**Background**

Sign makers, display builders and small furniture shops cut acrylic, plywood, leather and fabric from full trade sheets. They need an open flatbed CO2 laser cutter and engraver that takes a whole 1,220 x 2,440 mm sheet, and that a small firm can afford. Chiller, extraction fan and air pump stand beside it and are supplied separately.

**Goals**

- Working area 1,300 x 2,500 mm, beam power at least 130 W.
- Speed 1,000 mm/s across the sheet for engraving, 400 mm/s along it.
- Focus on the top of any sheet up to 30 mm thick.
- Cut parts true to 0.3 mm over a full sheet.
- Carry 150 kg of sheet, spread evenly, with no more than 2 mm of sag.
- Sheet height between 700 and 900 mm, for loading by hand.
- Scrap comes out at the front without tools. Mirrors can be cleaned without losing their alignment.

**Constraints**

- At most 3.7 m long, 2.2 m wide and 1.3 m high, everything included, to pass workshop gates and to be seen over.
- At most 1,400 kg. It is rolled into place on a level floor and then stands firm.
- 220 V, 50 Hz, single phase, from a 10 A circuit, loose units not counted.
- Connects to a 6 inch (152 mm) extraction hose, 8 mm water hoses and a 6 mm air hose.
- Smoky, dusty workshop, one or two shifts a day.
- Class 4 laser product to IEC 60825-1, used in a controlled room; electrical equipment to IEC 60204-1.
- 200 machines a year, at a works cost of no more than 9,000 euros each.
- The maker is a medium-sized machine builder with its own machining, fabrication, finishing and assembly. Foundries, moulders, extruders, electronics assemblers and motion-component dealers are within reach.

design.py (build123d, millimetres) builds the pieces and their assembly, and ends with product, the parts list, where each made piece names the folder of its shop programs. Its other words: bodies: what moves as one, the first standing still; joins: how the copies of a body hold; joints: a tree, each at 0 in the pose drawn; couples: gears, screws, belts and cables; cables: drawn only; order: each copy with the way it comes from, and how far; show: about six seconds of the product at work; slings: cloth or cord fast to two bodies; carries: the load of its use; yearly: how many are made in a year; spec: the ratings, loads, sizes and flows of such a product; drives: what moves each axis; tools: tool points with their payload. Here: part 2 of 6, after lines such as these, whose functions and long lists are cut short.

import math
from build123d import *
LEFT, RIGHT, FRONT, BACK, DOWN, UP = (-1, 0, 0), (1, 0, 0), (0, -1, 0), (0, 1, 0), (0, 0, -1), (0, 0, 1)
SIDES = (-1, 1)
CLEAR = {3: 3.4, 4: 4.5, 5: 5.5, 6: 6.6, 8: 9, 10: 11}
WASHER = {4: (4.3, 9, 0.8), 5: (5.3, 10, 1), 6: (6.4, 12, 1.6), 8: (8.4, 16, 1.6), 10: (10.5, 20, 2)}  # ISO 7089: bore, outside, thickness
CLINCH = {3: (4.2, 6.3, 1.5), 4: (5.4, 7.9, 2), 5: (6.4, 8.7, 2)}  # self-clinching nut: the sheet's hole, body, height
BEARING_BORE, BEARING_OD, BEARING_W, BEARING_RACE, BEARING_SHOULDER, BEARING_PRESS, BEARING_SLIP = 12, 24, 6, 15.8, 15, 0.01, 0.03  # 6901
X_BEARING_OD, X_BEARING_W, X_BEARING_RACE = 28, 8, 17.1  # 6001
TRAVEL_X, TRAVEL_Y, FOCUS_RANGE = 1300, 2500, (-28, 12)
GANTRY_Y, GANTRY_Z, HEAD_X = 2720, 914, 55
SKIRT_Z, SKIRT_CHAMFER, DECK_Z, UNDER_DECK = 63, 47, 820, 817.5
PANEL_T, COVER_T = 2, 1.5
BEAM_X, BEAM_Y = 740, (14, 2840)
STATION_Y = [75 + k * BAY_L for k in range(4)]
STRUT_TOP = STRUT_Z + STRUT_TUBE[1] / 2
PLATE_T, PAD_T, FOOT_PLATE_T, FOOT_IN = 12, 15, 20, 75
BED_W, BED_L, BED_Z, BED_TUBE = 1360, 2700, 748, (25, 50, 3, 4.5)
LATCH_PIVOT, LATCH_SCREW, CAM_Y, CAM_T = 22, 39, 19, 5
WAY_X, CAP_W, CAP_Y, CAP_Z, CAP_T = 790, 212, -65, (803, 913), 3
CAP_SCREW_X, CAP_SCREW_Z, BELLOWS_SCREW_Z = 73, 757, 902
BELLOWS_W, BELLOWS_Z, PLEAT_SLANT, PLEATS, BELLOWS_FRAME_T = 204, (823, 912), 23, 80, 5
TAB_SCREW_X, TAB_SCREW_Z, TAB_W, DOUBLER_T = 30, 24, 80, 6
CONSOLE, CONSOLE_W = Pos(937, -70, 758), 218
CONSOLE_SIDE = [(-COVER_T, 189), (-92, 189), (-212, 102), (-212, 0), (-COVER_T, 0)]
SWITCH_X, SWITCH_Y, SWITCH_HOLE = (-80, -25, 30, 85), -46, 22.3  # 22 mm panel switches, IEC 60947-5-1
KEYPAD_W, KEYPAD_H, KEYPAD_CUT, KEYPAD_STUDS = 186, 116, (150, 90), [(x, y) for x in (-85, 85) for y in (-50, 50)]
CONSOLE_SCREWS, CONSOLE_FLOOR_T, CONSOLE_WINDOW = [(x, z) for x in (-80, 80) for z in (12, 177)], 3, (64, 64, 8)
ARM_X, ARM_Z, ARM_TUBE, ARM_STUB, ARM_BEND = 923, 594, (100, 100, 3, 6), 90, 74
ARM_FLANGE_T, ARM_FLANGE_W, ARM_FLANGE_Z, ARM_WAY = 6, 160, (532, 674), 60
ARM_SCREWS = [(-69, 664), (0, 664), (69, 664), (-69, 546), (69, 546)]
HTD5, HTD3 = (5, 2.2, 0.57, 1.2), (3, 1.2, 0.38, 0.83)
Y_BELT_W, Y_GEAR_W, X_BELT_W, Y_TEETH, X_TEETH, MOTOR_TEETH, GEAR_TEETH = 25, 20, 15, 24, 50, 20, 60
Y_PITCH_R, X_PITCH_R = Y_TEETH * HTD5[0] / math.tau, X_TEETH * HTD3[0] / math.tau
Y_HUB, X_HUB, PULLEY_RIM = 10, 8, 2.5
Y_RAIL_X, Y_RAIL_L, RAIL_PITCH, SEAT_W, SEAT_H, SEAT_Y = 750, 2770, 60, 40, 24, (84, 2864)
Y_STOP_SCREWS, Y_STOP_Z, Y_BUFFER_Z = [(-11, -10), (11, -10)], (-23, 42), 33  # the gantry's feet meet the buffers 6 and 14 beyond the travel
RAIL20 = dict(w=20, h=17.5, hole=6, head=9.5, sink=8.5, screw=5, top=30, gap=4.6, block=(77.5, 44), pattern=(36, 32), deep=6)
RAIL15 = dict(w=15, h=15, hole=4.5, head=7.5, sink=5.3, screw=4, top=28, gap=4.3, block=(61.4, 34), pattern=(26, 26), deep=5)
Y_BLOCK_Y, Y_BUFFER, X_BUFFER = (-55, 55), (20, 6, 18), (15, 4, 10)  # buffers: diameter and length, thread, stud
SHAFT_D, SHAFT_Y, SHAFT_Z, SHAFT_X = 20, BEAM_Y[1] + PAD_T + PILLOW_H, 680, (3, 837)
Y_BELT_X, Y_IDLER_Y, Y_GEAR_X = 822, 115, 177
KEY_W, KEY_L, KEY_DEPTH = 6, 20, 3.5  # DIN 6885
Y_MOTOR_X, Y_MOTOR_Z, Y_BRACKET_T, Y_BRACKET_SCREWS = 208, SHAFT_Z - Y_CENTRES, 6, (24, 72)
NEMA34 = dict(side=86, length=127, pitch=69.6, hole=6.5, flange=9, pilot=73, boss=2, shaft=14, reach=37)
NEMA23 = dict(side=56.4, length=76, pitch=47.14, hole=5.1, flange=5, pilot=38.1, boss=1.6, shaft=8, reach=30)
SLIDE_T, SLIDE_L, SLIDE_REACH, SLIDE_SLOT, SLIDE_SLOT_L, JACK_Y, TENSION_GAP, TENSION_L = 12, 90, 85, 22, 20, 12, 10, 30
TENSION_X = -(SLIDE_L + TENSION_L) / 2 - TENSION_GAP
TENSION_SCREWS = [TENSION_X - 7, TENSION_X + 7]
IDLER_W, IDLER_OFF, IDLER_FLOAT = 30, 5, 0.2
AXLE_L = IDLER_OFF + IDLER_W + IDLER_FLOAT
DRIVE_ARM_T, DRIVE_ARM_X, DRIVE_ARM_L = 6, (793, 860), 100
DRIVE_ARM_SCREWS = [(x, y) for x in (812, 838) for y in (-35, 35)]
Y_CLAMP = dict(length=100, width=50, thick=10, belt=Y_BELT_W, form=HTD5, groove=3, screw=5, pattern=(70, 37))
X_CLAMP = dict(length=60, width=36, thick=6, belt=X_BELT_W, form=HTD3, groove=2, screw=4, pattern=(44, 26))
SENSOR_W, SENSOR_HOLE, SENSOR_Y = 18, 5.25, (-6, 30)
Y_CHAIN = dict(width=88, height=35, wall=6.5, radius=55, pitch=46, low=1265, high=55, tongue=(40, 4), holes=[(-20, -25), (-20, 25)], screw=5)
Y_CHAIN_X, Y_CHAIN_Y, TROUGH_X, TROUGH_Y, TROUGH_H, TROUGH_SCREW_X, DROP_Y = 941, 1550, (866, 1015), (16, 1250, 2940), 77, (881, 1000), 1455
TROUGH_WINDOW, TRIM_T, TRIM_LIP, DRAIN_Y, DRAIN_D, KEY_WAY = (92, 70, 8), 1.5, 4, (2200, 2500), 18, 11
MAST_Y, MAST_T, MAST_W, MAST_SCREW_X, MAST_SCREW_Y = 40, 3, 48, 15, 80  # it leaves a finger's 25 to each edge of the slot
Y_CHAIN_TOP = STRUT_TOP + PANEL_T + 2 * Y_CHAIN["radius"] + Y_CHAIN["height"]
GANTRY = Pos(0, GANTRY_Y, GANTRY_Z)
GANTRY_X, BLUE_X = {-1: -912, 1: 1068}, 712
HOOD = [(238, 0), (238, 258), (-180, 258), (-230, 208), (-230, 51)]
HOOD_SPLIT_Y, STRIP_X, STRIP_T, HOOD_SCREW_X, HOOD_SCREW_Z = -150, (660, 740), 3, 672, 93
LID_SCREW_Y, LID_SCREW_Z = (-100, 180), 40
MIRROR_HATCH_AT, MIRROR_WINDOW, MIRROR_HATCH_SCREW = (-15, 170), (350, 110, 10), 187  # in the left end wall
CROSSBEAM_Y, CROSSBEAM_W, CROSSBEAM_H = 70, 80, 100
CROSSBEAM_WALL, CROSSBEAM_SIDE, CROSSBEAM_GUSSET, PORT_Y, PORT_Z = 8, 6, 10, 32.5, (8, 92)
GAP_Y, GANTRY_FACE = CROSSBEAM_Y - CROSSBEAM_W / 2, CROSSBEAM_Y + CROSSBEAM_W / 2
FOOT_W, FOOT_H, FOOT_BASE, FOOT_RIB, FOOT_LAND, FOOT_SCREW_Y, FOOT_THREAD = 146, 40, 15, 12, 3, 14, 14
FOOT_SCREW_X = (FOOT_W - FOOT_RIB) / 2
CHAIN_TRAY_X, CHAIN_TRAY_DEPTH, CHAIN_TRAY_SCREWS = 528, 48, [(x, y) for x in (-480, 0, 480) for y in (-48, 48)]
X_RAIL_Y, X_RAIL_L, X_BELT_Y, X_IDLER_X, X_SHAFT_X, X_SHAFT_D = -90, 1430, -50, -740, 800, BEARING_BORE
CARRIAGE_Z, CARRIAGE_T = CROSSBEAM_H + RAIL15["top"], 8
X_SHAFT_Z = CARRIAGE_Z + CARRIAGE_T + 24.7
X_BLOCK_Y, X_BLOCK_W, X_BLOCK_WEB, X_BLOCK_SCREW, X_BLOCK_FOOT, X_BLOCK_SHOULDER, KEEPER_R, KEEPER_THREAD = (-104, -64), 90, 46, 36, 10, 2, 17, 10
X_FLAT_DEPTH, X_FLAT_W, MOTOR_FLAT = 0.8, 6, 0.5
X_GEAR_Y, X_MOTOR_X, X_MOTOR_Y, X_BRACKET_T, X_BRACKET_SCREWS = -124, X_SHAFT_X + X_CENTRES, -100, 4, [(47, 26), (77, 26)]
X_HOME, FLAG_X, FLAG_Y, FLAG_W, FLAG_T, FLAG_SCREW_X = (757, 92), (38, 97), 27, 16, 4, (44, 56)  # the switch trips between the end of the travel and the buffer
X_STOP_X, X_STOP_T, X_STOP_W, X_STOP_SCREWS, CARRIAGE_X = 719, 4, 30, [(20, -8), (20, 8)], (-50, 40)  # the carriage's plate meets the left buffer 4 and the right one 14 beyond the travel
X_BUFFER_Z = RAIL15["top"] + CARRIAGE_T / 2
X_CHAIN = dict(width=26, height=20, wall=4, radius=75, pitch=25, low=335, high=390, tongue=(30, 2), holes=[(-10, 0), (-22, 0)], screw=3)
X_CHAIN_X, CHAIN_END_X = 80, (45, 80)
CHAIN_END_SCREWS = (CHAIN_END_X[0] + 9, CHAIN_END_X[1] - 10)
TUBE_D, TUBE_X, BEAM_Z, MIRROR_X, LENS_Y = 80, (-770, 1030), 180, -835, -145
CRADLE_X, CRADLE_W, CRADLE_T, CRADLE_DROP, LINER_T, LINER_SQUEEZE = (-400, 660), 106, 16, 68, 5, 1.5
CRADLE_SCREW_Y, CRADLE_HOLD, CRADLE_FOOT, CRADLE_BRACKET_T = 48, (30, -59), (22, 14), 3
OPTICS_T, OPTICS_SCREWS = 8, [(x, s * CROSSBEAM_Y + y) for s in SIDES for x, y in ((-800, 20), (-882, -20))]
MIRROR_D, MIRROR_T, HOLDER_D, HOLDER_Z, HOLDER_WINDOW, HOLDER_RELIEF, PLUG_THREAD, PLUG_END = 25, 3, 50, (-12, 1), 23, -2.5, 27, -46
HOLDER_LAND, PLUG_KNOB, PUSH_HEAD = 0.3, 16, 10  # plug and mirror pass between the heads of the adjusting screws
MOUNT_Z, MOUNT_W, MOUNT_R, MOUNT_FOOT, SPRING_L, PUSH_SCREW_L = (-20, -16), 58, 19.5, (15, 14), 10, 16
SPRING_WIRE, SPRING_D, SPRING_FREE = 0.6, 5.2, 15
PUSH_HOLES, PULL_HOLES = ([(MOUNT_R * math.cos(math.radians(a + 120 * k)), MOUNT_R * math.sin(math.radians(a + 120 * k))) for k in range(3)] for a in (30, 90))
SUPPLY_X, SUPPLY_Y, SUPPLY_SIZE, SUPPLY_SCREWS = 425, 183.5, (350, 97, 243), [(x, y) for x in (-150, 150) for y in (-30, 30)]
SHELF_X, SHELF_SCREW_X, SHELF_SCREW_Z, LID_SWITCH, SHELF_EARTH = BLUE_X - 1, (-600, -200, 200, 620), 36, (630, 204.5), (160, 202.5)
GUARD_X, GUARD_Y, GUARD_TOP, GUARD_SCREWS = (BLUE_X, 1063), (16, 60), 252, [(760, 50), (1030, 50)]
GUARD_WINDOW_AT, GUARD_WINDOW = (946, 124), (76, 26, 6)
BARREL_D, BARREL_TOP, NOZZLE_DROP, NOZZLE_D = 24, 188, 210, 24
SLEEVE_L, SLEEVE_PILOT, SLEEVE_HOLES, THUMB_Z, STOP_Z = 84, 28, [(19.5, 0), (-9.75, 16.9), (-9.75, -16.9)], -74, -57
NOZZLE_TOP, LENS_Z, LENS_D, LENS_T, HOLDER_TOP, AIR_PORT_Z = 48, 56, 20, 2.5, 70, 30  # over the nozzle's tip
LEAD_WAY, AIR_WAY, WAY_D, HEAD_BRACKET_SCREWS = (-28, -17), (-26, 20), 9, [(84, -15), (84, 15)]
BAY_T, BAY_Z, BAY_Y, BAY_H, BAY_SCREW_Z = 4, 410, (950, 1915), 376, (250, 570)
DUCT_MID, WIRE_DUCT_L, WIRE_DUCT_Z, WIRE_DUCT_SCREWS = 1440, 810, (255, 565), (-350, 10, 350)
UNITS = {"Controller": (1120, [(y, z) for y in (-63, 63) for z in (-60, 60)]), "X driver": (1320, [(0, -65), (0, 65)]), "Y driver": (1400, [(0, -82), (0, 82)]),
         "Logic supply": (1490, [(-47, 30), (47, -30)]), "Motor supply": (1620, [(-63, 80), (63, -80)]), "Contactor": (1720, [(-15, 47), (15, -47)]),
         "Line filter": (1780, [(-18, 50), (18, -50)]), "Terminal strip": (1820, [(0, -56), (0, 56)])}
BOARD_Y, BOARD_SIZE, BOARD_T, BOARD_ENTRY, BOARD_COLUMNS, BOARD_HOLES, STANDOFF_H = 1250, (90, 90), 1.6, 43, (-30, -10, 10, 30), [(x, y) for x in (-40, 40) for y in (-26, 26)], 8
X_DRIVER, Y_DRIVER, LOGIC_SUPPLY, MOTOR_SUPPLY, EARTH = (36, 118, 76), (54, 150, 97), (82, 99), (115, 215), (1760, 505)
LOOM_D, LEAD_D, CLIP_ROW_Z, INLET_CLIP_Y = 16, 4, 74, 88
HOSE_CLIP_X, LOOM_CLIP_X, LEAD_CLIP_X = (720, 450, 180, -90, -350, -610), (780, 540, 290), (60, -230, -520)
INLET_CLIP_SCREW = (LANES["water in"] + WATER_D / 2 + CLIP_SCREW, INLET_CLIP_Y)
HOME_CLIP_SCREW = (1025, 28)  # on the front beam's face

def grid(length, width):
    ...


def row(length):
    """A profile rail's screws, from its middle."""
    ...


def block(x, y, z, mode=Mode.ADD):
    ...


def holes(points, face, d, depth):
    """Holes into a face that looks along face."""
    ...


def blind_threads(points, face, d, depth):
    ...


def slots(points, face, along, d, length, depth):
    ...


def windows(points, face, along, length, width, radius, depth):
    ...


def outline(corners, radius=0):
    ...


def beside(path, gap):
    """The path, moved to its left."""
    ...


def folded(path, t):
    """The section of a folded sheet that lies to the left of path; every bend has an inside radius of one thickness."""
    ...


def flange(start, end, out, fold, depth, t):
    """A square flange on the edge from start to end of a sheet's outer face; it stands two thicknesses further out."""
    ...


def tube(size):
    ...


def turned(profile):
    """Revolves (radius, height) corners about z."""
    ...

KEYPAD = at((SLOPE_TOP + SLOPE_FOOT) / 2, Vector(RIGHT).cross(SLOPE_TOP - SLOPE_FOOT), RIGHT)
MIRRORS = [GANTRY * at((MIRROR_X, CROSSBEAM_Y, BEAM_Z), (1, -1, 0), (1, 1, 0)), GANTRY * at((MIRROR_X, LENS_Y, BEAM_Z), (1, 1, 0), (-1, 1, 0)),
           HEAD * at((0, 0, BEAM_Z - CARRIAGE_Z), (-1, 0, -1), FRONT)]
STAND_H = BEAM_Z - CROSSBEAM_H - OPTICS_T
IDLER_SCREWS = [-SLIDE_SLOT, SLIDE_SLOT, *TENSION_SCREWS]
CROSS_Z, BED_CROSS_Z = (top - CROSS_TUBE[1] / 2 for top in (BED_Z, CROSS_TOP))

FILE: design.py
def make_latch_cam():
    """Reaches behind the left door."""
    with BuildPart() as cam:
        with BuildSketch():
            SlotCenterPoint((-26, 0), (0, 0), 24)
            Rectangle(6.2, 6.2, mode=Mode.SUBTRACT)
        extrude(amount=CAM_T)
    return cam.part


CAP_LOW, CAP_HIGH, CAP_SKIRT = (z - CAP_SCREW_Z for z in (*CAP_Z, BELLOWS_Z[0]))


def end_cap(wing_top):
    """Shuts a way cover's end; heights count from the screws in its tab."""
    t, half, root = CAP_T, CAP_W / 2 - 2 * CAP_T, CAP_LOW + 2 * CAP_T
    wing = [(CAP_Y + 2 * t, CAP_HIGH), *wing_top, (-0.5, CAP_SKIRT), (-0.5, -2), (CAP_Y + 2 * t, root)]
    with BuildPart() as cap:
        extrude(Plane.YZ * folded([(CAP_Y, CAP_HIGH), (CAP_Y, CAP_LOW), (-t, 12), (-t, -9)], t), amount=half, both=True)
        for s in SIDES:
            flange((s * half, CAP_Y, root), (s * half, CAP_Y, CAP_HIGH), (s, 0, 0), BACK, 2.5 * t, t)
            extrude(Plane.YZ.offset(s * CAP_W / 2) * outline(wing), amount=-s * t)
        holes([(s * CAP_SCREW_X, -t, 0) for s in SIDES], FRONT, CLEAR[4], t)
        holes([(s * CAP_SCREW_X, CAP_Y, BELLOWS_SCREW_Z - CAP_SCREW_Z) for s in SIDES], FRONT, CLEAR[4], t)
    return cap.part


def make_front_cap():
    return end_cap([(25, CAP_HIGH), (85, CAP_HIGH - 57), (85, CAP_SKIRT)])


def make_rear_cap():
    """Its wings stop a finger's width short of the gantry's cover."""
    return end_cap([(CAP_Y + 20, CAP_HIGH)])


# Console

CONSOLE_H = CONSOLE_SIDE[0][1]
CONSOLE_PATH = [(-COVER_T, CONSOLE_H - 20), *CONSOLE_SIDE, (-COVER_T, 20)]
RISER_Y = -ARM_FLANGE_T - ARM_STUB - ARM_BEND


def make_console_shell():
    with BuildPart() as shell:
        extrude(Plane.YZ * folded(CONSOLE_PATH[:-2], PANEL_T), amount=CONSOLE_W / 2, both=True)
        holes([(x, SWITCH_Y, CONSOLE_H) for x in SWITCH_X], UP, SWITCH_HOLE, PANEL_T)
        slope = Plane(KEYPAD)
        windows([slope.origin], slope.z_dir, RIGHT, *KEYPAD_CUT, 3, PANEL_T)
        holes([slope.from_local_coords(p) for p in KEYPAD_STUDS], slope.z_dir, CLEAR[3], PANEL_T)
        holes([(x, -COVER_T, z) for x, z in CONSOLE_SCREWS[1::2]], BACK, CLINCH[4][0], PANEL_T)
    return shell.part


def make_console_floor():
    t = CONSOLE_FLOOR_T
    with BuildPart() as floor:
        extrude(Plane.YZ * folded([(CONSOLE_PATH[-3][0] + PANEL_T, 0), *CONSOLE_PATH[-2:]], t), amount=CONSOLE_W / 2, both=True)
        windows([(ARM_X - CONSOLE.position.X, RISER_Y - CONSOLE.position.Y, 0)], DOWN, RIGHT, *CONSOLE_WINDOW, t)
        holes([(x, -COVER_T, z) for x, z in CONSOLE_SCREWS[::2]], BACK, CLINCH[4][0], t)
    return floor.part


def make_console_cheek():
    t, rear = CONSOLE_FLOOR_T, -COVER_T - CONSOLE_FLOOR_T
    top, brow = beside(CONSOLE_PATH, PANEL_T)[2:4]
    with BuildPart() as cheek:
        extrude(Plane.YZ * outline([(rear, top[1]), top, brow, (brow[0], t), (rear, t)], t + 0.5), amount=PANEL_T / 2, both=True)
    return cheek.part


def make_console_back():
    with BuildPart() as back:
        with BuildSketch(Plane.XZ):
            with Locations((0, CONSOLE_H / 2)):
                RectangleRounded(CONSOLE_W, CONSOLE_H - 6, 2)
        extrude(amount=COVER_T)
        holes([(x, 0, z) for x, z in CONSOLE_SCREWS], BACK, CLEAR[4], COVER_T)
    return back.part


ARM_MITRE, ARM_KNEE = 22.5, ARM_BEND * math.sqrt(2)


def mitred(length, start, end):
    """A length of the arm's tube along z, its ends sawn at these angles."""
    with BuildPart() as piece:
        extrude(Plane.XY.offset(-ARM_TUBE[0] / 2) * tube(ARM_TUBE), amount=length + ARM_TUBE[0])
        split(bisect_by=Plane((0, 0, 0), z_dir=(-math.tan(math.radians(start)), 0, 1)), keep=Keep.TOP)
        split(bisect_by=Plane((0, 0, length), z_dir=(-math.tan(math.radians(end)), 0, 1)), keep=Keep.BOTTOM)
    return piece.part


def make_arm_stub():
    return mitred(ARM_STUB, 0, -ARM_MITRE)


def make_arm_knee():
    return mitred(ARM_KNEE, ARM_MITRE, -ARM_MITRE)


def make_arm_flange():
    with BuildPart() as plate:
        with BuildSketch(Plane.XZ):
            with Locations((0, sum(ARM_FLANGE_Z) / 2 - ARM_Z)):
                RectangleRounded(ARM_FLANGE_W, ARM_FLANGE_Z[1] - ARM_FLANGE_Z[0], 3)
        extrude(amount=ARM_FLANGE_T)
        holes([(0, 0, 0)], BACK, ARM_WAY, ARM_FLANGE_T)
        holes([(x, 0, z - ARM_Z) for x, z in ARM_SCREWS], BACK, CLEAR[5], ARM_FLANGE_T)
    return plate.part


# Y drive

def half_shaft(keys):
    length = SHAFT_X[1] - SHAFT_X[0]
    with BuildPart() as shaft:
        with BuildSketch(Plane.YZ):
            Circle(SHAFT_D / 2)
        extrude(amount=length)
        chamfer(shaft.edges().filter_by(GeomType.CIRCLE), 1)
        slots([(x - SHAFT_X[0], 0, SHAFT_D / 2) for x in keys], UP, RIGHT, KEY_W, KEY_L, KEY_DEPTH)
    return shaft.part


def make_left_half_shaft():
    return half_shaft([Y_BELT_X])


def make_right_half_shaft():
    return half_shaft([Y_GEAR_X, Y_BELT_X])


def make_y_motor_bracket():
    """Takes a NEMA 34 flange; it slides down on its slots to tighten the belt. Its origin is on the motor's axis."""
    t, wall, top = Y_BRACKET_T, BEAM_Y[1] - SHAFT_Y, BED_Z - 3 - Y_MOTOR_Z
    with BuildPart() as bracket:
        extrude(Plane.XY.offset(62) * folded([(-t, wall + 30), (-t, wall), (85, wall)], t), amount=top - 62)
        extrude(Plane.YZ * outline([(wall + 2 * t, 62), (wall + 2, 52), (wall + 2, -46), (46, -46), (46, 50), (wall + 30, 100), (wall + 2 * t, 100)]), amount=-t)
        holes([(0, 0, 0)], RIGHT, NEMA34["pilot"] + 0.3, t)
        holes([(0, y, z) for y, z in grid(NEMA34["pitch"], NEMA34["pitch"])], RIGHT, 6, t)
        slots([(x, wall + t, CROSS_Z - Y_MOTOR_Z) for x in Y_BRACKET_SCREWS], BACK, UP, CLEAR[8], 21, t)
    return bracket.part


def make_y_stop():
    """Screwed to an end of a rail seat, it holds a buffer against the gantry's foot; y is up."""
    with BuildPart() as stop:
        with BuildSketch():
            with Locations((0, sum(Y_STOP_Z) / 2)):
                RectangleRounded(SEAT_W, Y_STOP_Z[1] - Y_STOP_Z[0], 3)
        extrude(amount=PLATE_T)
        holes([(x, y, 0) for x, y in [*Y_STOP_SCREWS, (0, Y_BUFFER_Z)]], DOWN, CLEAR[6], PLATE_T)
    return stop.part


def make_idler_slide():
    """Carries an idler's axle at its origin; two jack screws pull it along its slots."""
    half, top = SLIDE_L / 2, SLIDE_REACH + 26
    with BuildPart() as slide:
        extrude(outline([(-16, -16), (16, -16), (half, 50), (half, top), (-half, top), (-half, 50)], 4), amount=SLIDE_T)
        holes([(0, 0, SLIDE_T)], UP, 8, SLIDE_T)
        slots([(s * SLIDE_SLOT, SLIDE_REACH, SLIDE_T) for s in SIDES], UP, RIGHT, CLEAR[6], SLIDE_SLOT_L, SLIDE_T)
        blind_threads([(-half, SLIDE_REACH + s * JACK_Y, SLIDE_T / 2) for s in SIDES], LEFT, 5, 18)
    return slide.part


def make_tension_block():
    with BuildPart() as lug:
        with BuildSketch():
            RectangleRounded(TENSION_L, 46, 1)
        extrude(amount=SLIDE_T)
        holes([(x - TENSION_X, 0, SLIDE_T) for x in TENSION_SCREWS], UP, CLEAR[6], SLIDE_T)
        holes([(-TENSION_L / 2, s * JACK_Y, SLIDE_T / 2) for s in SIDES], LEFT, CLEAR[5], TENSION_L)
    return lug.part


def make_idler_bush():
    """The axle of two 6901 bearings; its washer leaves them a little float."""
    r, bore, collar, top = (BEARING_BORE - BEARING_SLIP) / 2, WASHER[8][0] / 2, BEARING_SHOULDER / 2, AXLE_L
    with BuildPart() as bush:
        turned([(bore, 0), (collar, 0), (collar, IDLER_OFF), (r, IDLER_OFF), (r, top - 0.5), (r - 0.5, top), (bore, top)])
    return bush.part


Y_BELT_BACK = SHAFT_Z + round(Y_PITCH_R + HTD5[3], 1)
FOOT_Z = GANTRY_Z - FOOT_H


def make_drive_arm():
    """Hangs from a gantry foot down to the belt's upper run; its origin is on the belt's back."""
    t, inner, outer, height = DRIVE_ARM_T, DRIVE_ARM_X[0] - Y_BELT_X, DRIVE_ARM_X[1] - Y_BELT_X, FOOT_Z - Y_BELT_BACK
    with BuildPart() as arm:
        extrude(Plane.XZ * folded([(inner, 0), (outer, 0), (outer, height), (inner, height)], t), amount=DRIVE_ARM_L / 2, both=True)
        holes([(x, y, 0) for y, x in grid(*Y_CLAMP["pattern"])], DOWN, Y_CLAMP["screw"], t)
        holes([(x - Y_BELT_X, y, height) for x, y in DRIVE_ARM_SCREWS], UP, 6, t)
    return arm.part


def belt_clamp(length, width, thick, belt, form, groove, screw, pattern):
    """Its channel takes the belt's back, and its grooves the teeth of both ends. The lands bear on z = 0."""
    pitch, depth, land, back = form
    channel = round(land + back, 1)
    with BuildPart() as clamp:
        with BuildSketch():
            RectangleRounded(length, width, 2)
        extrude(amount=-thick)
        block((-length, length), (-belt / 2 - 0.5, belt / 2 + 0.5), (-channel, 0), Mode.SUBTRACT)
        count = int(length / pitch) - 2
        slots([((k - (count - 1) / 2) * pitch, 0, 0) for k in range(count)], UP, BACK, groove, belt + 1 + groove, channel + depth)
        holes([(x, y, 0) for x, y in grid(*pattern)], UP, CLEAR[screw], thick)
    return clamp.part


def make_y_belt_clamp():
    return belt_clamp(**Y_CLAMP)


def make_x_belt_clamp():
    return belt_clamp(**X_CLAMP)


TROUGH_LEFT, TROUGH_RIGHT, LEDGE_EDGE, LEDGE_Z = *(x - Y_CHAIN_X for x in (*TROUGH_X, WAY_X + BELLOWS_W / 2)), DECK_Z - STRUT_TOP


def trough_length(start, end):
    """Its tall wall fences off the belt, and the ledge on that wall carries the right way cover."""
    section = [(LEDGE_EDGE, LEDGE_Z), (TROUGH_LEFT, LEDGE_Z), (TROUGH_LEFT, 0), (TROUGH_RIGHT, 0), (TROUGH_RIGHT, TROUGH_H)]
    with BuildPart() as trough:
        extrude(Plane.XZ.offset(-start) * folded(section, PANEL_T), amount=start - end)
        holes([(x - Y_CHAIN_X, y, 0) for x in TROUGH_SCREW_X for y in STATION_Y], DOWN, CLEAR[4], PANEL_T)
        holes([(TROUGH_SCREW_X[0] - Y_CHAIN_X, y, LEDGE_Z) for y in STATION_Y], UP, KEY_WAY, PANEL_T)
    return trough.part


def make_front_trough():
    with BuildPart() as trough:
        add(trough_length(TROUGH_Y[0], TROUGH_Y[1] - 1))
        block((TROUGH_LEFT + 3 * PANEL_T, LEDGE_EDGE), (TROUGH_Y[1] - 1, TROUGH_Y[1] + 3), (LEDGE_Z - PANEL_T, LEDGE_Z))  # the ledge runs on over the joint
        holes([(TROUGH_LEFT, Y_IDLER_Y + s * SLIDE_SLOT, SHAFT_Z + SLIDE_REACH - STRUT_TOP) for s in SIDES], LEFT, KEY_WAY, PANEL_T)
    return trough.part


def make_chain_trough():
    """A pan under the hoses and over both drivers, with sealant in its corners; a leak runs out of its drains, behind the electrical plate's bay."""
    t = PANEL_T
    start, end = TROUGH_Y[1] + 2 * t, TROUGH_Y[2] - 2 * t
    with BuildPart() as trough:
        add(trough_length(start, end))
        for y, out in ((start, FRONT), (end, BACK)):
            flange((TROUGH_LEFT + 2.5 * t, y, 0), (TROUGH_RIGHT - 2.5 * t, y, 0), out, UP, TROUGH_H, t)
        holes([(x, Y_CHAIN_Y + y, 0) for y, x in Y_CHAIN["holes"]], DOWN, CLEAR[Y_CHAIN["screw"]], t)
        holes([(0, y, 0) for y in DRAIN_Y], DOWN, DRAIN_D, t)
        windows([(0, DROP_Y + 10, 0)], DOWN, RIGHT, *TROUGH_WINDOW, t)
    return trough.part


MAST_DROP = GANTRY_Z - Y_CHAIN_TOP


def make_chain_mast():
    with BuildPart() as mast:
        extrude(Plane.YZ * folded([(MAST_SCREW_Y + 15, 0), (MAST_Y - MAST_T, 0), (MAST_Y - MAST_T, -MAST_DROP)], MAST_T), amount=MAST_W / 2, both=True)
        holes([(s * MAST_SCREW_X, MAST_SCREW_Y, 0) for s in SIDES], UP, CLEAR[5], MAST_T)
        holes([(s * MAST_SCREW_X, MAST_Y, 10 - MAST_DROP) for s in SIDES], BACK, CLEAR[5], MAST_T)
    return mast.part


# Gantry

Y_BLOCK_SCREWS = [(Y_RAIL_X - WAY_X + x, mid + y) for mid in Y_BLOCK_Y for y, x in grid(*RAIL20["pattern"])]
FOOT_SCREWS = [(s * FOOT_SCREW_X, k * CROSSBEAM_Y + j * FOOT_SCREW_Y) for s in SIDES for k in SIDES for j in SIDES]


def make_gantry_foot():
    """A channel on two size 20 blocks; the beams lie on its ribs, against the lands between them."""
    half, inner = FOOT_W / 2, FOOT_W / 2 - FOOT_RIB
    with BuildPart() as foot:
        with BuildSketch():
            RectangleRounded(FOOT_W, 2 * GANTRY_FACE, 2)
        extrude(amount=FOOT_H)
        block((-half, half), (-GAP_Y, GAP_Y), (FOOT_H, FOOT_H + FOOT_LAND))
        block((-inner, inner), (-GANTRY_FACE, GANTRY_FACE), (FOOT_BASE, FOOT_H + FOOT_LAND), Mode.SUBTRACT)
        holes([(x, y, 0) for x, y in Y_BLOCK_SCREWS], DOWN, CLEAR[5], FOOT_BASE)
        holes([(x - WAY_X, y, 0) for x, y in DRIVE_ARM_SCREWS], DOWN, CLEAR[6], FOOT_BASE)
        blind_threads([(x, y, FOOT_H) for x, y in FOOT_SCREWS], UP, 6, FOOT_THREAD)
    return foot.part


def chamfered(half, low, high, corner):
    return [(corner - half, low), (half - corner, low), (half, low + corner), (half, high - corner), (half - corner, high), (corner - half, high), (-half, high - corner), (-half, low + corner)]


CROSSBEAM_OUTSIDE = chamfered(CROSSBEAM_W / 2, 0, CROSSBEAM_H, 1)
CROSSBEAM_INSIDE = chamfered(CROSSBEAM_W / 2 - CROSSBEAM_SIDE, CROSSBEAM_WALL, CROSSBEAM_H - CROSSBEAM_WALL, CROSSBEAM_GUSSET)
CROSSBEAM_X = {s: GANTRY_X[s] - s * PANEL_T for s in SIDES}


def crossbeam(side):
    """The extrusion with the holes that the front (-1) and the rear beam (1) share."""
    mid, wall, top = side * CROSSBEAM_Y, CROSSBEAM_WALL, CROSSBEAM_H
    feet = [(s * WAY_X + x, y - mid) for s in SIDES for x, y in FOOT_SCREWS if y * side > 0]
    with BuildPart() as beam:
        extrude(Plane.YZ.offset(CROSSBEAM_X[-1]) * (outline(CROSSBEAM_OUTSIDE) - outline(CROSSBEAM_INSIDE)), amount=CROSSBEAM_X[1] - CROSSBEAM_X[-1])
        holes([(x, y, 0) for x, y in feet], DOWN, CLEAR[6], wall)
        holes([(x, y, top) for x, y in feet], UP, KEY_WAY, wall)  # the screws drop through these
        holes([(x, y - mid, top) for x, y in OPTICS_SCREWS if y * side > 0], UP, 6, wall)
        holes([(x, y - mid, 0) for x, y in CHAIN_TRAY_SCREWS if y * side > 0], DOWN, 4, wall)
        holes([(s * WAY_X + k * TAB_SCREW_X, side * CROSSBEAM_W / 2, TAB_SCREW_Z) for s in SIDES for k in SIDES], (0, side, 0), 4, CROSSBEAM_SIDE)
        for s in SIDES:
            blind_threads([(CROSSBEAM_X[s], side * PORT_Y, z) for z in PORT_Z], (s, 0, 0), 5, 12)
    return beam.part


def make_front_beam():
    wall, top, face = CROSSBEAM_WALL, CROSSBEAM_H, CROSSBEAM_W / 2
    with BuildPart() as beam:
        add(crossbeam(-1))
        holes([(x, X_RAIL_Y + CROSSBEAM_Y, top) for x in row(X_RAIL_L)], UP, 4, wall)
        blind_threads([(s * (X_STOP_X + x), X_RAIL_Y + CROSSBEAM_Y + y, top) for s in SIDES for x, y in X_STOP_SCREWS], UP, 4, wall)
        holes([(X_SHAFT_X + s * X_BLOCK_SCREW, sum(X_BLOCK_Y) / 2 + CROSSBEAM_Y, top) for s in SIDES], UP, 5, wall)
        holes([(X_MOTOR_X + x, X_MOTOR_Y + y + CROSSBEAM_Y, top) for x, y in X_BRACKET_SCREWS], UP, 5, wall)
        holes([(X_IDLER_X + x, face, X_SHAFT_Z - SLIDE_REACH) for x in IDLER_SCREWS], BACK, 6, CROSSBEAM_SIDE)
        blind_threads([(X_HOME[0] + s * SENSOR_HOLE, -face, X_HOME[1]) for s in SIDES], FRONT, 3, 9)
        holes([(HOME_CLIP_SCREW[0], -face, HOME_CLIP_SCREW[1])], FRONT, 4, CROSSBEAM_SIDE)
    return beam.part


def make_rear_beam():
    with BuildPart() as beam:
        add(crossbeam(1))
        holes([(x + CRADLE_T / 2 + CRADLE_FOOT[0], s * CRADLE_FOOT[1], CROSSBEAM_H) for x in CRADLE_X for s in SIDES], UP, 5, CROSSBEAM_WALL)
        holes([(x, y - CROSSBEAM_Y, CROSSBEAM_H) for x, y in (*GUARD_SCREWS, INLET_CLIP_SCREW)], UP, 4, CROSSBEAM_WALL)
        holes([(x, CROSSBEAM_W / 2, SHELF_SCREW_Z) for x in SHELF_SCREW_X], BACK, 4, CROSSBEAM_SIDE)
        holes([(x, CROSSBEAM_W / 2, CLIP_ROW_Z) for x in HOSE_CLIP_X + LOOM_CLIP_X + LEAD_CLIP_X], BACK, 4, CROSSBEAM_SIDE)
        holes([(X_IDLER_X + x, CROSSBEAM_W / 2, X_SHAFT_Z - SLIDE_REACH) for x in IDLER_SCREWS], BACK, KEY_WAY, CROSSBEAM_W)  # the key's way to the idler's screws
        holes([(Y_CHAIN_X + s * MAST_SCREW_X, MAST_SCREW_Y - CROSSBEAM_Y, 0) for s in SIDES], DOWN, 5, CROSSBEAM_WALL)
    return beam.part


def make_chain_tray():
    t, y, low = PANEL_T, GAP_Y, -CHAIN_TRAY_DEPTH
    with BuildPart() as tray:
        extrude(Plane.YZ * folded([(-y - 28, -t), (-y, -t), (-y, low), (y, low), (y, -t), (y + 28, -t)], t), amount=CHAIN_TRAY_X, both=True)
        holes([(x, y, 0) for x, y in CHAIN_TRAY_SCREWS], UP, CLEAR[4], t)
        holes([(X_CHAIN_X - x, y, low) for x, y in X_CHAIN["holes"]], DOWN, CLINCH[X_CHAIN["screw"]][0], t)
    return tray.part


def make_supply_shelf():
    t, rear = PANEL_T, HOOD[0][0] - 3 * PANEL_T
    with BuildPart() as shelf:
        extrude(Plane.YZ * folded([(GANTRY_FACE, SHELF_SCREW_Z + 10), (GANTRY_FACE, 0), (rear, 0)], t), amount=SHELF_X, both=True)
        flange((5 - STRIP_X[0], rear, 0), (LID_SWITCH[0] - 20, rear, 0), BACK, UP, 20, t)
        holes([(x, GANTRY_FACE, SHELF_SCREW_Z) for x in SHELF_SCREW_X], FRONT, CLEAR[4], t)
        holes([(SUPPLY_X + x, SUPPLY_Y + y, 0) for x, y in SUPPLY_SCREWS], DOWN, CLEAR[4], t)
        holes([(LID_SWITCH[0] + s * SENSOR_HOLE, LID_SWITCH[1], 0) for s in SIDES], DOWN, CLINCH[3][0], t)
        holes([(*SHELF_EARTH, 0)], DOWN, CLEAR[5], t)
    return shelf.part


def make_anode_guard():
    """An earthed wall between the tube's high-voltage end and the open underside of the gantry."""
    t, (wall, toe) = COVER_T, GUARD_Y
    with BuildPart() as guard:
        extrude(Plane.YZ.offset(GUARD_X[0]) * folded([(wall, GUARD_TOP), (wall, CROSSBEAM_H), (toe, CROSSBEAM_H)], t), amount=GUARD_X[1] - GUARD_X[0])
        windows([(GUARD_WINDOW_AT[0], wall, GUARD_WINDOW_AT[1])], FRONT, RIGHT, *GUARD_WINDOW, t)
        holes([(x, y, CROSSBEAM_H) for x, y in GUARD_SCREWS], DOWN, CLEAR[4], t)
    return guard.part


HOOD_REAR, HOOD_TOP, HOOD_FRONT, HOOD_HEM = HOOD[0][0], HOOD[1][1], *HOOD[4]
HOOD_PATH = [*HOOD, (HOOD_FRONT + 20, HOOD_HEM)]


def make_front_cover():
    with BuildPart() as cover:
        extrude(Plane.YZ * folded([(HOOD_SPLIT_Y, HOOD_TOP), *HOOD_PATH[2:]], COVER_T), amount=BLUE_X - 0.5, both=True)
        holes([(s * HOOD_SCREW_X, HOOD_FRONT, HOOD_SCREW_Z) for s in SIDES], FRONT, CLEAR[5], COVER_T)
    return cover.part


def make_tube_lid():
    t, edge = COVER_T, HOOD_SPLIT_Y + 0.5 + 2 * COVER_T
    with BuildPart() as lid:
        extrude(Plane.YZ * folded([*HOOD[:2], (edge, HOOD_TOP)], t), amount=BLUE_X - 0.5, both=True)
        flange((5 - STRIP_X[0], edge, HOOD_TOP), (STRIP_X[0] - 5, edge, HOOD_TOP), FRONT, DOWN, 14, t)
        holes([(s * HOOD_SCREW_X, y, HOOD_TOP) for s in SIDES for y in LID_SCREW_Y], UP, CLEAR[5], t)
        holes([(s * HOOD_SCREW_X, HOOD_REAR, LID_SCREW_Z) for s in SIDES], BACK, CLEAR[5], t)
        slots([(x, HOOD_REAR, z) for x in (-500, -390, 80, 190) for z in range(100, 181, 20)], BACK, RIGHT, 7, 90, t)
    return lid.part


def end_housing(side):
    with BuildPart() as housing:
        extrude(Plane.YZ * folded(HOOD_PATH, COVER_T), amount=GANTRY_X[side] - side * BLUE_X)
    return housing.part


def make_left_housing():
    return end_housing(-1)


def make_right_housing():
    return end_housing(1)


def make_housing_wall():
    inside = beside(HOOD_PATH, COVER_T)
    hem = inside[4][1]
    with BuildPart() as wall:
        extrude(Plane.YZ * outline([*inside[:5], (-GANTRY_FACE - 5, hem), (-GANTRY_FACE - 5, 0)], COVER_T + 0.5), amount=PANEL_T / 2, both=True)
        holes([(PANEL_T / 2, s * (CROSSBEAM_Y + PORT_Y), z) for s in SIDES for z in PORT_Z], RIGHT, CLEAR[5], PANEL_T)
    return wall.part


MIRROR_HATCH_SCREWS = [(s * MIRROR_HATCH_SCREW, 0) for s in SIDES]


def make_hatch_wall():
    """The left end wall; through its window a hand aligns the first two mirrors and takes them out, with the lid on."""
    y, z = MIRROR_HATCH_AT
    with BuildPart() as wall:
        add(make_housing_wall())
        windows([(PANEL_T / 2, y, z)], RIGHT, BACK, *MIRROR_WINDOW, PANEL_T)
        holes([(PANEL_T / 2, y + u, z + v) for u, v in MIRROR_HATCH_SCREWS], RIGHT, CLINCH[4][0], PANEL_T)
    return wall.part


def make_mirror_hatch():
    with BuildPart() as cover:
        with BuildSketch():
            RectangleRounded(2 * MIRROR_HATCH_SCREW + 20, MIRROR_WINDOW[1] + 16, 15)
        extrude(amount=COVER_T)
        holes([(x, y, 0) for x, y in MIRROR_HATCH_SCREWS], DOWN, CLEAR[4], COVER_T)
    return cover.part


def make_housing_floor():
    """Shuts the right housing under the anode; it is cut back for the rear way cover's tab."""
    right, rear, tab = CROSSBEAM_X[1], HOOD_REAR - COVER_T, (WAY_X + TAB_W / 2 + 3, GANTRY_FACE + BELLOWS_FRAME_T + 1)
    with BuildPart() as floor:
        block((BLUE_X, right), (GANTRY_FACE + 1, rear), (0, PANEL_T))
        block((BLUE_X, tab[0]), (GANTRY_FACE, tab[1]), (0, PANEL_T), Mode.SUBTRACT)
    return floor.part


def joint_strip(side):
    """Spot-welded into an end housing; the front cover and the lid lie on its other half."""
    inside = beside(HOOD_PATH, COVER_T)
    path = [(inside[0][0], 10), *inside[1:4], (inside[4][0], HOOD_HEM + 10)]
    x = side * (HOOD_SCREW_X - sum(STRIP_X) / 2)
    with BuildPart() as strip:
        extrude(Plane.YZ * folded(path, STRIP_T), amount=(STRIP_X[1] - STRIP_X[0]) / 2, both=True)
        holes([(x, HOOD_FRONT + COVER_T, HOOD_SCREW_Z)], FRONT, CLINCH[5][0], STRIP_T)
        holes([(x, y, HOOD_TOP - COVER_T) for y in LID_SCREW_Y], UP, CLINCH[5][0], STRIP_T)
        holes([(x, HOOD_REAR - COVER_T, LID_SCREW_Z)], BACK, CLINCH[5][0], STRIP_T)
    return strip.part


def make_left_joint_strip():
    return joint_strip(-1)


def make_right_joint_strip():
    return joint_strip(1)


# X drive

X_PULLEY_L = X_HUB + X_BELT_W + 2 * PULLEY_RIM
X_BLOCK_T, X_SHAFT_H = X_BLOCK_Y[1] - X_BLOCK_Y[0], X_SHAFT_Z - CROSSBEAM_H
X_SHAFT_END, X_COLLAR = X_BLOCK_Y[1] - (X_GEAR_Y - X_BELT_W / 2 - PULLEY_RIM), X_BELT_Y - X_BELT_W / 2 - PULLEY_RIM - X_BLOCK_Y[1]
SPACER_L = X_BLOCK_T - X_BLOCK_SHOULDER - 2 * X_BEARING_W
SHAFT_SPACER_L, SPACER_BORE = X_SHAFT_END - X_PULLEY_L - SPACER_L - 2 * X_BEARING_W, X_BEARING_OD - 3


def make_x_bearing_block():
    """Two 6001 bearings and their spacer go in from z = 0, against a shoulder; y is up."""
    base, foot = -X_SHAFT_H, X_BLOCK_FOOT - X_SHAFT_H
    half = [(X_BLOCK_W / 2, base), (X_BLOCK_W / 2, foot), (X_BLOCK_WEB / 2, foot), (X_BLOCK_WEB / 2, X_BLOCK_WEB / 2)]
    with BuildPart() as housing:
        with BuildSketch() as side:
            Polygon(*half, *[(-x, y) for x, y in half[::-1]], align=None)
            fillet(side.vertices().group_by(Axis.Y)[-1], 12)
            fillet(side.vertices().group_by(Axis.Y)[1].sort_by(Axis.X)[1:3], 7)
        extrude(amount=-X_BLOCK_T)
        holes([(0, 0, 0)], UP, X_BEARING_OD, X_BLOCK_T - X_BLOCK_SHOULDER)
        holes([(0, 0, 0)], UP, SPACER_BORE, X_BLOCK_T)
        blind_threads([(s * KEEPER_R, 0, 0) for s in SIDES], UP, 4, KEEPER_THREAD)
        holes([(s * X_BLOCK_SCREW, foot, -X_BLOCK_T / 2) for s in SIDES], BACK, CLEAR[5], X_BLOCK_FOOT)
    return housing.part


def ring(bore, outside, length):
    with BuildPart() as bush:
        with BuildSketch():
            Circle(outside / 2)
            Circle(bore / 2, mode=Mode.SUBTRACT)
        extrude(amount=length)
    return bush.part


def make_bearing_spacer():
    return ring(SPACER_BORE, X_BEARING_OD - 0.2, SPACER_L)


def make_shaft_spacer():
    """Fills the way from the bearing's inner ring to the large pulley's hub."""
    return ring(X_SHAFT_D + 0.1, BEARING_SHOULDER, SHAFT_SPACER_L)


X_FLATS = [X_COLLAR + X_PULLEY_L - X_HUB / 2, X_PULLEY_L - X_HUB / 2 - X_SHAFT_END]


def make_x_shaft():
    """Its collar bears on z = 0; a flat lies under each pulley's set screw."""
    r, collar, top = (X_SHAFT_D - BEARING_SLIP) / 2, BEARING_SHOULDER / 2, X_COLLAR + X_PULLEY_L
    with BuildPart() as shaft:
        turned([(0, -X_SHAFT_END), (r - 0.5, -X_SHAFT_END), (r, 0.5 - X_SHAFT_END), (r, 0), (collar, 0), (collar, X_COLLAR), (r, X_COLLAR), (r, top - 0.5), (r - 0.5, top), (0, top)])
        for z in X_FLATS:
            block((-r, r), (X_SHAFT_D / 2 - X_FLAT_DEPTH, r), (z - X_FLAT_W / 2, z + X_FLAT_W / 2), Mode.SUBTRACT)
    return shaft.part

def make_x_motor_bracket():
    """Takes a NEMA 23 flange; its origin is on the beam, under the motor's face."""
    t = X_BRACKET_T
    with BuildPart() as bracket:
        extrude(Plane.YZ.offset(-32) * folded([(-t, X_SHAFT_H + 32), (-t, 0), (44, 0)], t), amount=127)
        extrude(Plane.XZ * outline([(32, X_SHAFT_H + 32), (95, 24), (95, X_SHAFT_H + 32)]), amount=t, mode=Mode.SUBTRACT)
        holes([(0, 0, X_SHAFT_H)], BACK, NEMA23["pilot"] + 0.3, t)
        holes([(x, 0, X_SHAFT_H + z) for x, z in grid(NEMA23["pitch"], NEMA23["pitch"])], BACK, 4, t)
        slots([(x, y, t) for x, y in X_BRACKET_SCREWS], UP, RIGHT, CLEAR[5], 14, t)
    return bracket.part


def make_x_stop():
    """An angle on the beam that holds a buffer against the edge of the carriage's plate."""
    t = X_STOP_T
    with BuildPart() as stop:
        extrude(Plane.XZ * folded([(0, X_BUFFER_Z + 8), (0, 0), (28, 0)], t), amount=X_STOP_W / 2, both=True)
        holes([(0, 0, X_BUFFER_Z)], LEFT, CLEAR[4], t)
        holes([(x, y, 0) for x, y in X_STOP_SCREWS], DOWN, CLEAR[4], t)
    return stop.part


# Head

X_BLOCK_SCREWS = [(x, X_RAIL_Y - LENS_Y + y) for x, y in grid(*RAIL15["pattern"])]
X_CLAMP_SCREWS = [(x, X_BELT_Y - LENS_Y + y) for x, y in grid(*X_CLAMP["pattern"])]
CHAIN_END_Y = -LENS_Y


def make_carriage_plate():
    """Sits on a size 15 block; its waist takes the buffers, and its tail is cut back to pass the idler's slide."""
    t, (left, right), tail, waist = CARRIAGE_T, CARRIAGE_X, CHAIN_END_Y + X_CHAIN["width"] / 2, X_RAIL_Y - LENS_Y - X_STOP_W / 2 - 3
    clamp_edge = X_BELT_Y - LENS_Y + X_CLAMP["width"] / 2
    with BuildPart() as plate:
        extrude(outline([(left, -30), (FLAG_X[1], -30), (FLAG_X[1], waist), (right, waist), (right, 80), (CHAIN_END_X[1], 130), (CHAIN_END_X[1], tail), (right, tail),
                         (-right / 2, clamp_edge), (left, clamp_edge)], 6), amount=t)
        holes([(0, 0, t)], UP, SLEEVE_PILOT, t)
        holes([(x, y, t) for x, y in SLEEVE_HOLES + X_BLOCK_SCREWS], UP, CLEAR[4], t)
        holes([(x, y, t) for x, y in X_CLAMP_SCREWS], UP, 4, t)
        holes([(x, y, t) for x, y in HEAD_BRACKET_SCREWS], UP, 5, t)
        holes([(x, CHAIN_END_Y, t) for x in CHAIN_END_SCREWS] + [(x, FLAG_Y, t) for x in FLAG_SCREW_X], UP, CLEAR[3], t)
        holes([(*LEAD_WAY, t), (*AIR_WAY, t)], UP, WAY_D, t)
    return plate.part


def make_home_flag():
    """Steel under the carriage, for the home switch to sense."""
    with BuildPart() as flag:
        with BuildSketch():
            with Locations((sum(FLAG_X) / 2, 0)):
                RectangleRounded(FLAG_X[1] - FLAG_X[0], FLAG_W, 2)
        extrude(amount=-FLAG_T)
        holes([(x, 0, 0) for x in FLAG_SCREW_X], UP, 3, FLAG_T)
    return flag.part


SLEEVE_R, SLEEVE_FLANGE_R, SLEEVE_FLANGE, SLEEVE_SPIGOT, BARREL_PLAY = 16, 24.5, 7, 3, 0.06


def make_focus_sleeve():
    """Guides the lens barrel."""
    bore, pilot, low = BARREL_D / 2, SLEEVE_PILOT / 2 - 0.03, -SLEEVE_L
    with BuildPart() as sleeve:
        turned([(bore, SLEEVE_SPIGOT), (pilot - 0.5, SLEEVE_SPIGOT), (pilot, SLEEVE_SPIGOT - 0.5), (pilot, 0), (SLEEVE_FLANGE_R, 0), (SLEEVE_FLANGE_R, -SLEEVE_FLANGE),
                (SLEEVE_R, -SLEEVE_FLANGE), (SLEEVE_R, low + 0.5), (SLEEVE_R - 0.5, low), (bore + 0.5, low), (bore, low + 0.5)])
        holes([(x, y, 0) for x, y in SLEEVE_HOLES], UP, 4, SLEEVE_FLANGE)
        holes([(0, -SLEEVE_R, THUMB_Z)], FRONT, 4, SLEEVE_R)
        holes([(-SLEEVE_R, 0, STOP_Z)], LEFT, 3, SLEEVE_R)
    return sleeve.part


# Bores, threads and reliefs inside the head
BARREL_FOOT, BARREL_BORE, BARREL_THREAD, NOZZLE_THREAD, AIR_BORE = LENS_Z + LENS_T + 1.2, 17, 22, 20, 14
RELIEF_W, RELIEF_OUTSIDE, RELIEF_INSIDE = 2, 0.8, 0.2
HOLDER_FOOT, HOLDER_FLOOR, NOZZLE_FLOOR = NOZZLE_TOP - 8, BARREL_FOOT - 0.3, NOZZLE_TOP - 11
NOZZLE_CONE, NOZZLE_MOUTH, NOZZLE_STEPS = 20, 3, [(AIR_BORE, 17), (6, 4)]  # they clear the cone of a beam that is 14 wide at the lens
GROOVE_Z, GROOVE_W, GROOVE_DEPTH = NOZZLE_DROP + STOP_Z - sum(FOCUS_RANGE) / 2, 3.2, 1.5


def spigot(d, tip, shoulder):
    """The corners of an outside thread, from its chamfer to its relief."""
    r = d / 2
    return [(r - 0.7, tip), (r, tip + 0.7), (r, shoulder - RELIEF_W), (r - RELIEF_OUTSIDE, shoulder - RELIEF_W), (r - RELIEF_OUTSIDE, shoulder)]


def socket(d, mouth, floor):
    """The corners of an inside thread, from its mouth to its relief."""
    r, relief = d / 2, floor + math.copysign(RELIEF_W, mouth - floor)
    return [(r, mouth), (r, relief), (r + RELIEF_INSIDE, relief), (r + RELIEF_INSIDE, floor)]


def make_lens_barrel():
    """Heights count from the nozzle's tip. The stop screw runs in its groove."""
    r, bore = (BARREL_D - BARREL_PLAY) / 2, BARREL_BORE / 2
    with BuildPart() as barrel:
        turned([(bore, BARREL_FOOT), *spigot(BARREL_THREAD, BARREL_FOOT, HOLDER_TOP), (r, HOLDER_TOP), (r, BARREL_TOP - 0.5), (r - 0.5, BARREL_TOP), (bore, BARREL_TOP)])
        slots([(-r, 0, GROOVE_Z)], LEFT, UP, GROOVE_W, FOCUS_RANGE[1] - FOCUS_RANGE[0] + GROOVE_W, GROOVE_DEPTH)
    return barrel.part


def make_lens_holder():
    """Seats a 20 mm lens and leaves 17 of it clear; M22 x 1 above, M20 x 1 below."""
    r, bore, seat = BARREL_D / 2 + 1, AIR_BORE / 2, LENS_D / 2 + 0.2
    with BuildPart() as holder:
        turned([(bore, HOLDER_FOOT), *spigot(NOZZLE_THREAD, HOLDER_FOOT, NOZZLE_TOP), (r, NOZZLE_TOP), (r, HOLDER_TOP),
                *socket(BARREL_THREAD, HOLDER_TOP, HOLDER_FLOOR), (seat, HOLDER_FLOOR), (seat, LENS_Z), (BARREL_BORE / 2, LENS_Z), (bore, NOZZLE_TOP)])
    return holder.part


def make_nozzle():
    r, cone = NOZZLE_D / 2, math.tan(math.radians(31))
    steps = [corner for (d, z), (next_d, _) in zip(NOZZLE_STEPS, [*NOZZLE_STEPS[1:], (NOZZLE_MOUTH, 0)]) for corner in ((d / 2, z), (next_d / 2, z - (d - next_d) / 2 * cone))]
    with BuildPart() as nozzle:
        turned([(NOZZLE_MOUTH / 2, 0), (NOZZLE_MOUTH, 0), (r, NOZZLE_CONE), (r, NOZZLE_TOP), *socket(NOZZLE_THREAD, NOZZLE_TOP, NOZZLE_FLOOR), (AIR_BORE / 2, NOZZLE_FLOOR), *steps])
        holes([(r, 0, AIR_PORT_Z)], RIGHT, 5, r)
    return nozzle.part


# Mirror mounts: the origin is the middle of the mirror's face, which looks along z

def mount_holes():
    t, face = MOUNT_Z[1] - MOUNT_Z[0], MOUNT_Z[1]
    holes([(0, 0, face)], UP, PLUG_THREAD + 1, t)
    holes([(x, y, face) for x, y in PUSH_HOLES], UP, 4, t)
    holes([(x, y, face) for x, y in PULL_HOLES], UP, CLEAR[3], t)


MOUNT_SIDE, MOUNT_T = Plane((0, 0, 0), x_dir=UP, z_dir=LEFT), MOUNT_Z[1] - MOUNT_Z[0]


def make_mirror_stand():
    with BuildPart() as stand:
        extrude(MOUNT_SIDE * folded([(MOUNT_Z[0], MOUNT_W / 2), (MOUNT_Z[0], -STAND_H), (28, -STAND_H)], MOUNT_T), amount=MOUNT_W / 2, both=True)
        mount_holes()
        slots([(s * MOUNT_FOOT[0], -STAND_H, MOUNT_FOOT[1]) for s in SIDES], FRONT, UP, CLEAR[5], 13, MOUNT_T)
    return stand.part


def make_head_mirror_bracket():
    """Leans at 45 degrees over the lens axis."""
    rise = BEAM_Z - CARRIAGE_Z - CARRIAGE_T
    knee = MOUNT_Z[1] - rise * math.sqrt(2)
    with BuildPart() as bracket:
        extrude(MOUNT_SIDE * folded([(MOUNT_Z[1] - 21, knee - 21), (MOUNT_Z[1], knee), (MOUNT_Z[1], MOUNT_W / 2)], MOUNT_T), amount=MOUNT_W / 2, both=True)
        mount_holes()
        holes([(-y, -(x + rise) / math.sqrt(2), (rise - x) / math.sqrt(2)) for x, y in HEAD_BRACKET_SCREWS], (0, -1, 1), CLEAR[5], MOUNT_T)
    return bracket.part


def make_mirror_holder():
    """The mirror lies behind its lip, which is flared for the slanting beam; M27 x 1 for the plug."""
    r, lip, seat, (back, front) = HOLDER_D / 2, HOLDER_WINDOW / 2, MIRROR_D / 2 + 0.2, HOLDER_Z
    with BuildPart() as holder:
        turned([(lip, HOLDER_LAND), (lip + front - HOLDER_LAND, front), (r, front), (r, back + 0.5), (r - 0.5, back), *socket(PLUG_THREAD, back, HOLDER_RELIEF), (seat, HOLDER_RELIEF), (seat, 0), (lip, 0)])
        holes([(x, y, front) for x, y in PULL_HOLES], UP, 3, front - back)
    return holder.part


def make_mirror_plug():
    """Its knurled knob stands out beyond the adjusting screws."""
    m, back, knob = PLUG_THREAD / 2, HOLDER_Z[0], PLUG_KNOB / 2
    with BuildPart() as plug:
        turned([(0, -MIRROR_T), (12, -MIRROR_T), (12, -5), (m - 0.7, -5), (m, -5.7), (m, back), (knob, back), (knob, PLUG_END + 0.5), (knob - 0.5, PLUG_END), (0, PLUG_END)])
    return plug.part


def make_mount_spring():
    return ring(SPRING_D - 2 * SPRING_WIRE, SPRING_D, SPRING_L)


def make_optics_plate():
    """Ties the first two mirrors to both beams; its origin is under the beam between them."""
    feet = [GANTRY.inverse() * m * Pos(s * MOUNT_FOOT[0], 0, MOUNT_FOOT[1]) for m in MIRRORS[:2] for s in SIDES]
    with BuildPart() as plate:
        extrude(outline([(-57, LENS_Y - 38), (43, LENS_Y - 38), (43, GANTRY_FACE), (-57, GANTRY_FACE)], 6), amount=OPTICS_T)
        holes([(x - MIRROR_X, y, 0) for x, y in OPTICS_SCREWS], DOWN, CLEAR[6], OPTICS_T)
        holes([(p.position.X - MIRROR_X, p.position.Y, 0) for p in feet], DOWN, 5, OPTICS_T)
    return plate.part


# Tube cradles: the origin is on the tube's axis, which runs along x

CRADLE_R, CRADLE_CAP = TUBE_D / 2 + LINER_T - LINER_SQUEEZE, 50


def saddle(low, high):
    with BuildSketch() as section:
        with Locations((0, (low + high) / 2)):
            RectangleRounded(CRADLE_W, high - low, 1)
        Circle(CRADLE_R, mode=Mode.SUBTRACT)
    extrude(Plane.YZ * section.sketch, amount=CRADLE_T / 2, both=True)


def make_tube_cradle():
    with BuildPart() as cradle:
        saddle(-CRADLE_DROP, 0)
        blind_threads([(0, s * CRADLE_SCREW_Y, 0) for s in SIDES], UP, 4, 13)
        holes([(CRADLE_T / 2, s * CRADLE_HOLD[0], CRADLE_HOLD[1]) for s in SIDES], RIGHT, 5, CRADLE_T)
    return cradle.part


def make_cradle_cap():
    """It seats on the cradle, so that only the foam liners press on the glass."""
    with BuildPart() as cap:
        saddle(0, CRADLE_CAP)
        holes([(0, s * CRADLE_SCREW_Y, CRADLE_CAP) for s in SIDES], UP, CLEAR[4], CRADLE_CAP)
    return cap.part


def make_cradle_bracket():
    """Its slots set the tube's height and its place across the beam."""
    t, x, low = CRADLE_BRACKET_T, CRADLE_T / 2, CROSSBEAM_H - BEAM_Z
    with BuildPart() as bracket:
        extrude(Plane.XZ * folded([(x, CRADLE_HOLD[1] + 12), (x, low), (x + 34, low)], t), amount=CROSSBEAM_W / 2 - 1, both=True)
        slots([(x, s * CRADLE_HOLD[0], CRADLE_HOLD[1]) for s in SIDES], LEFT, UP, CLEAR[5], 11, t)
        slots([(x + CRADLE_FOOT[0], s * CRADLE_FOOT[1], low) for s in SIDES], DOWN, BACK, CLEAR[5], 13, t)
    return bracket.part


# Electrics

UNIT_SCREWS = [(mid + y, BAY_Z + z) for mid, screws in UNITS.values() for y, z in screws]
DUCT_SCREWS = [(DUCT_MID + y, z) for z in WIRE_DUCT_Z for y in WIRE_DUCT_SCREWS]
STANDOFFS = [(BOARD_Y + y, BAY_Z + z) for y, z in BOARD_HOLES]
BAY_SCREWS = [(y, z) for y in STATION_Y[1:3] for z in BAY_SCREW_Z]


def make_electrical_plate():
    def pattern(places, d):
        holes([(y - DUCT_MID, z - BAY_Z, 0) for y, z in places], UP, d, BAY_T)
    with BuildPart() as plate:
        with BuildSketch():
            with Locations((sum(BAY_Y) / 2 - DUCT_MID, 0)):
                RectangleRounded(BAY_Y[1] - BAY_Y[0], BAY_H, 6)
        extrude(amount=-BAY_T)
        pattern([*BAY_SCREWS, EARTH], CLEAR[5])
        pattern([*UNIT_SCREWS, *DUCT_SCREWS], 4)
        pattern(STANDOFFS, 3)
    return plate.part
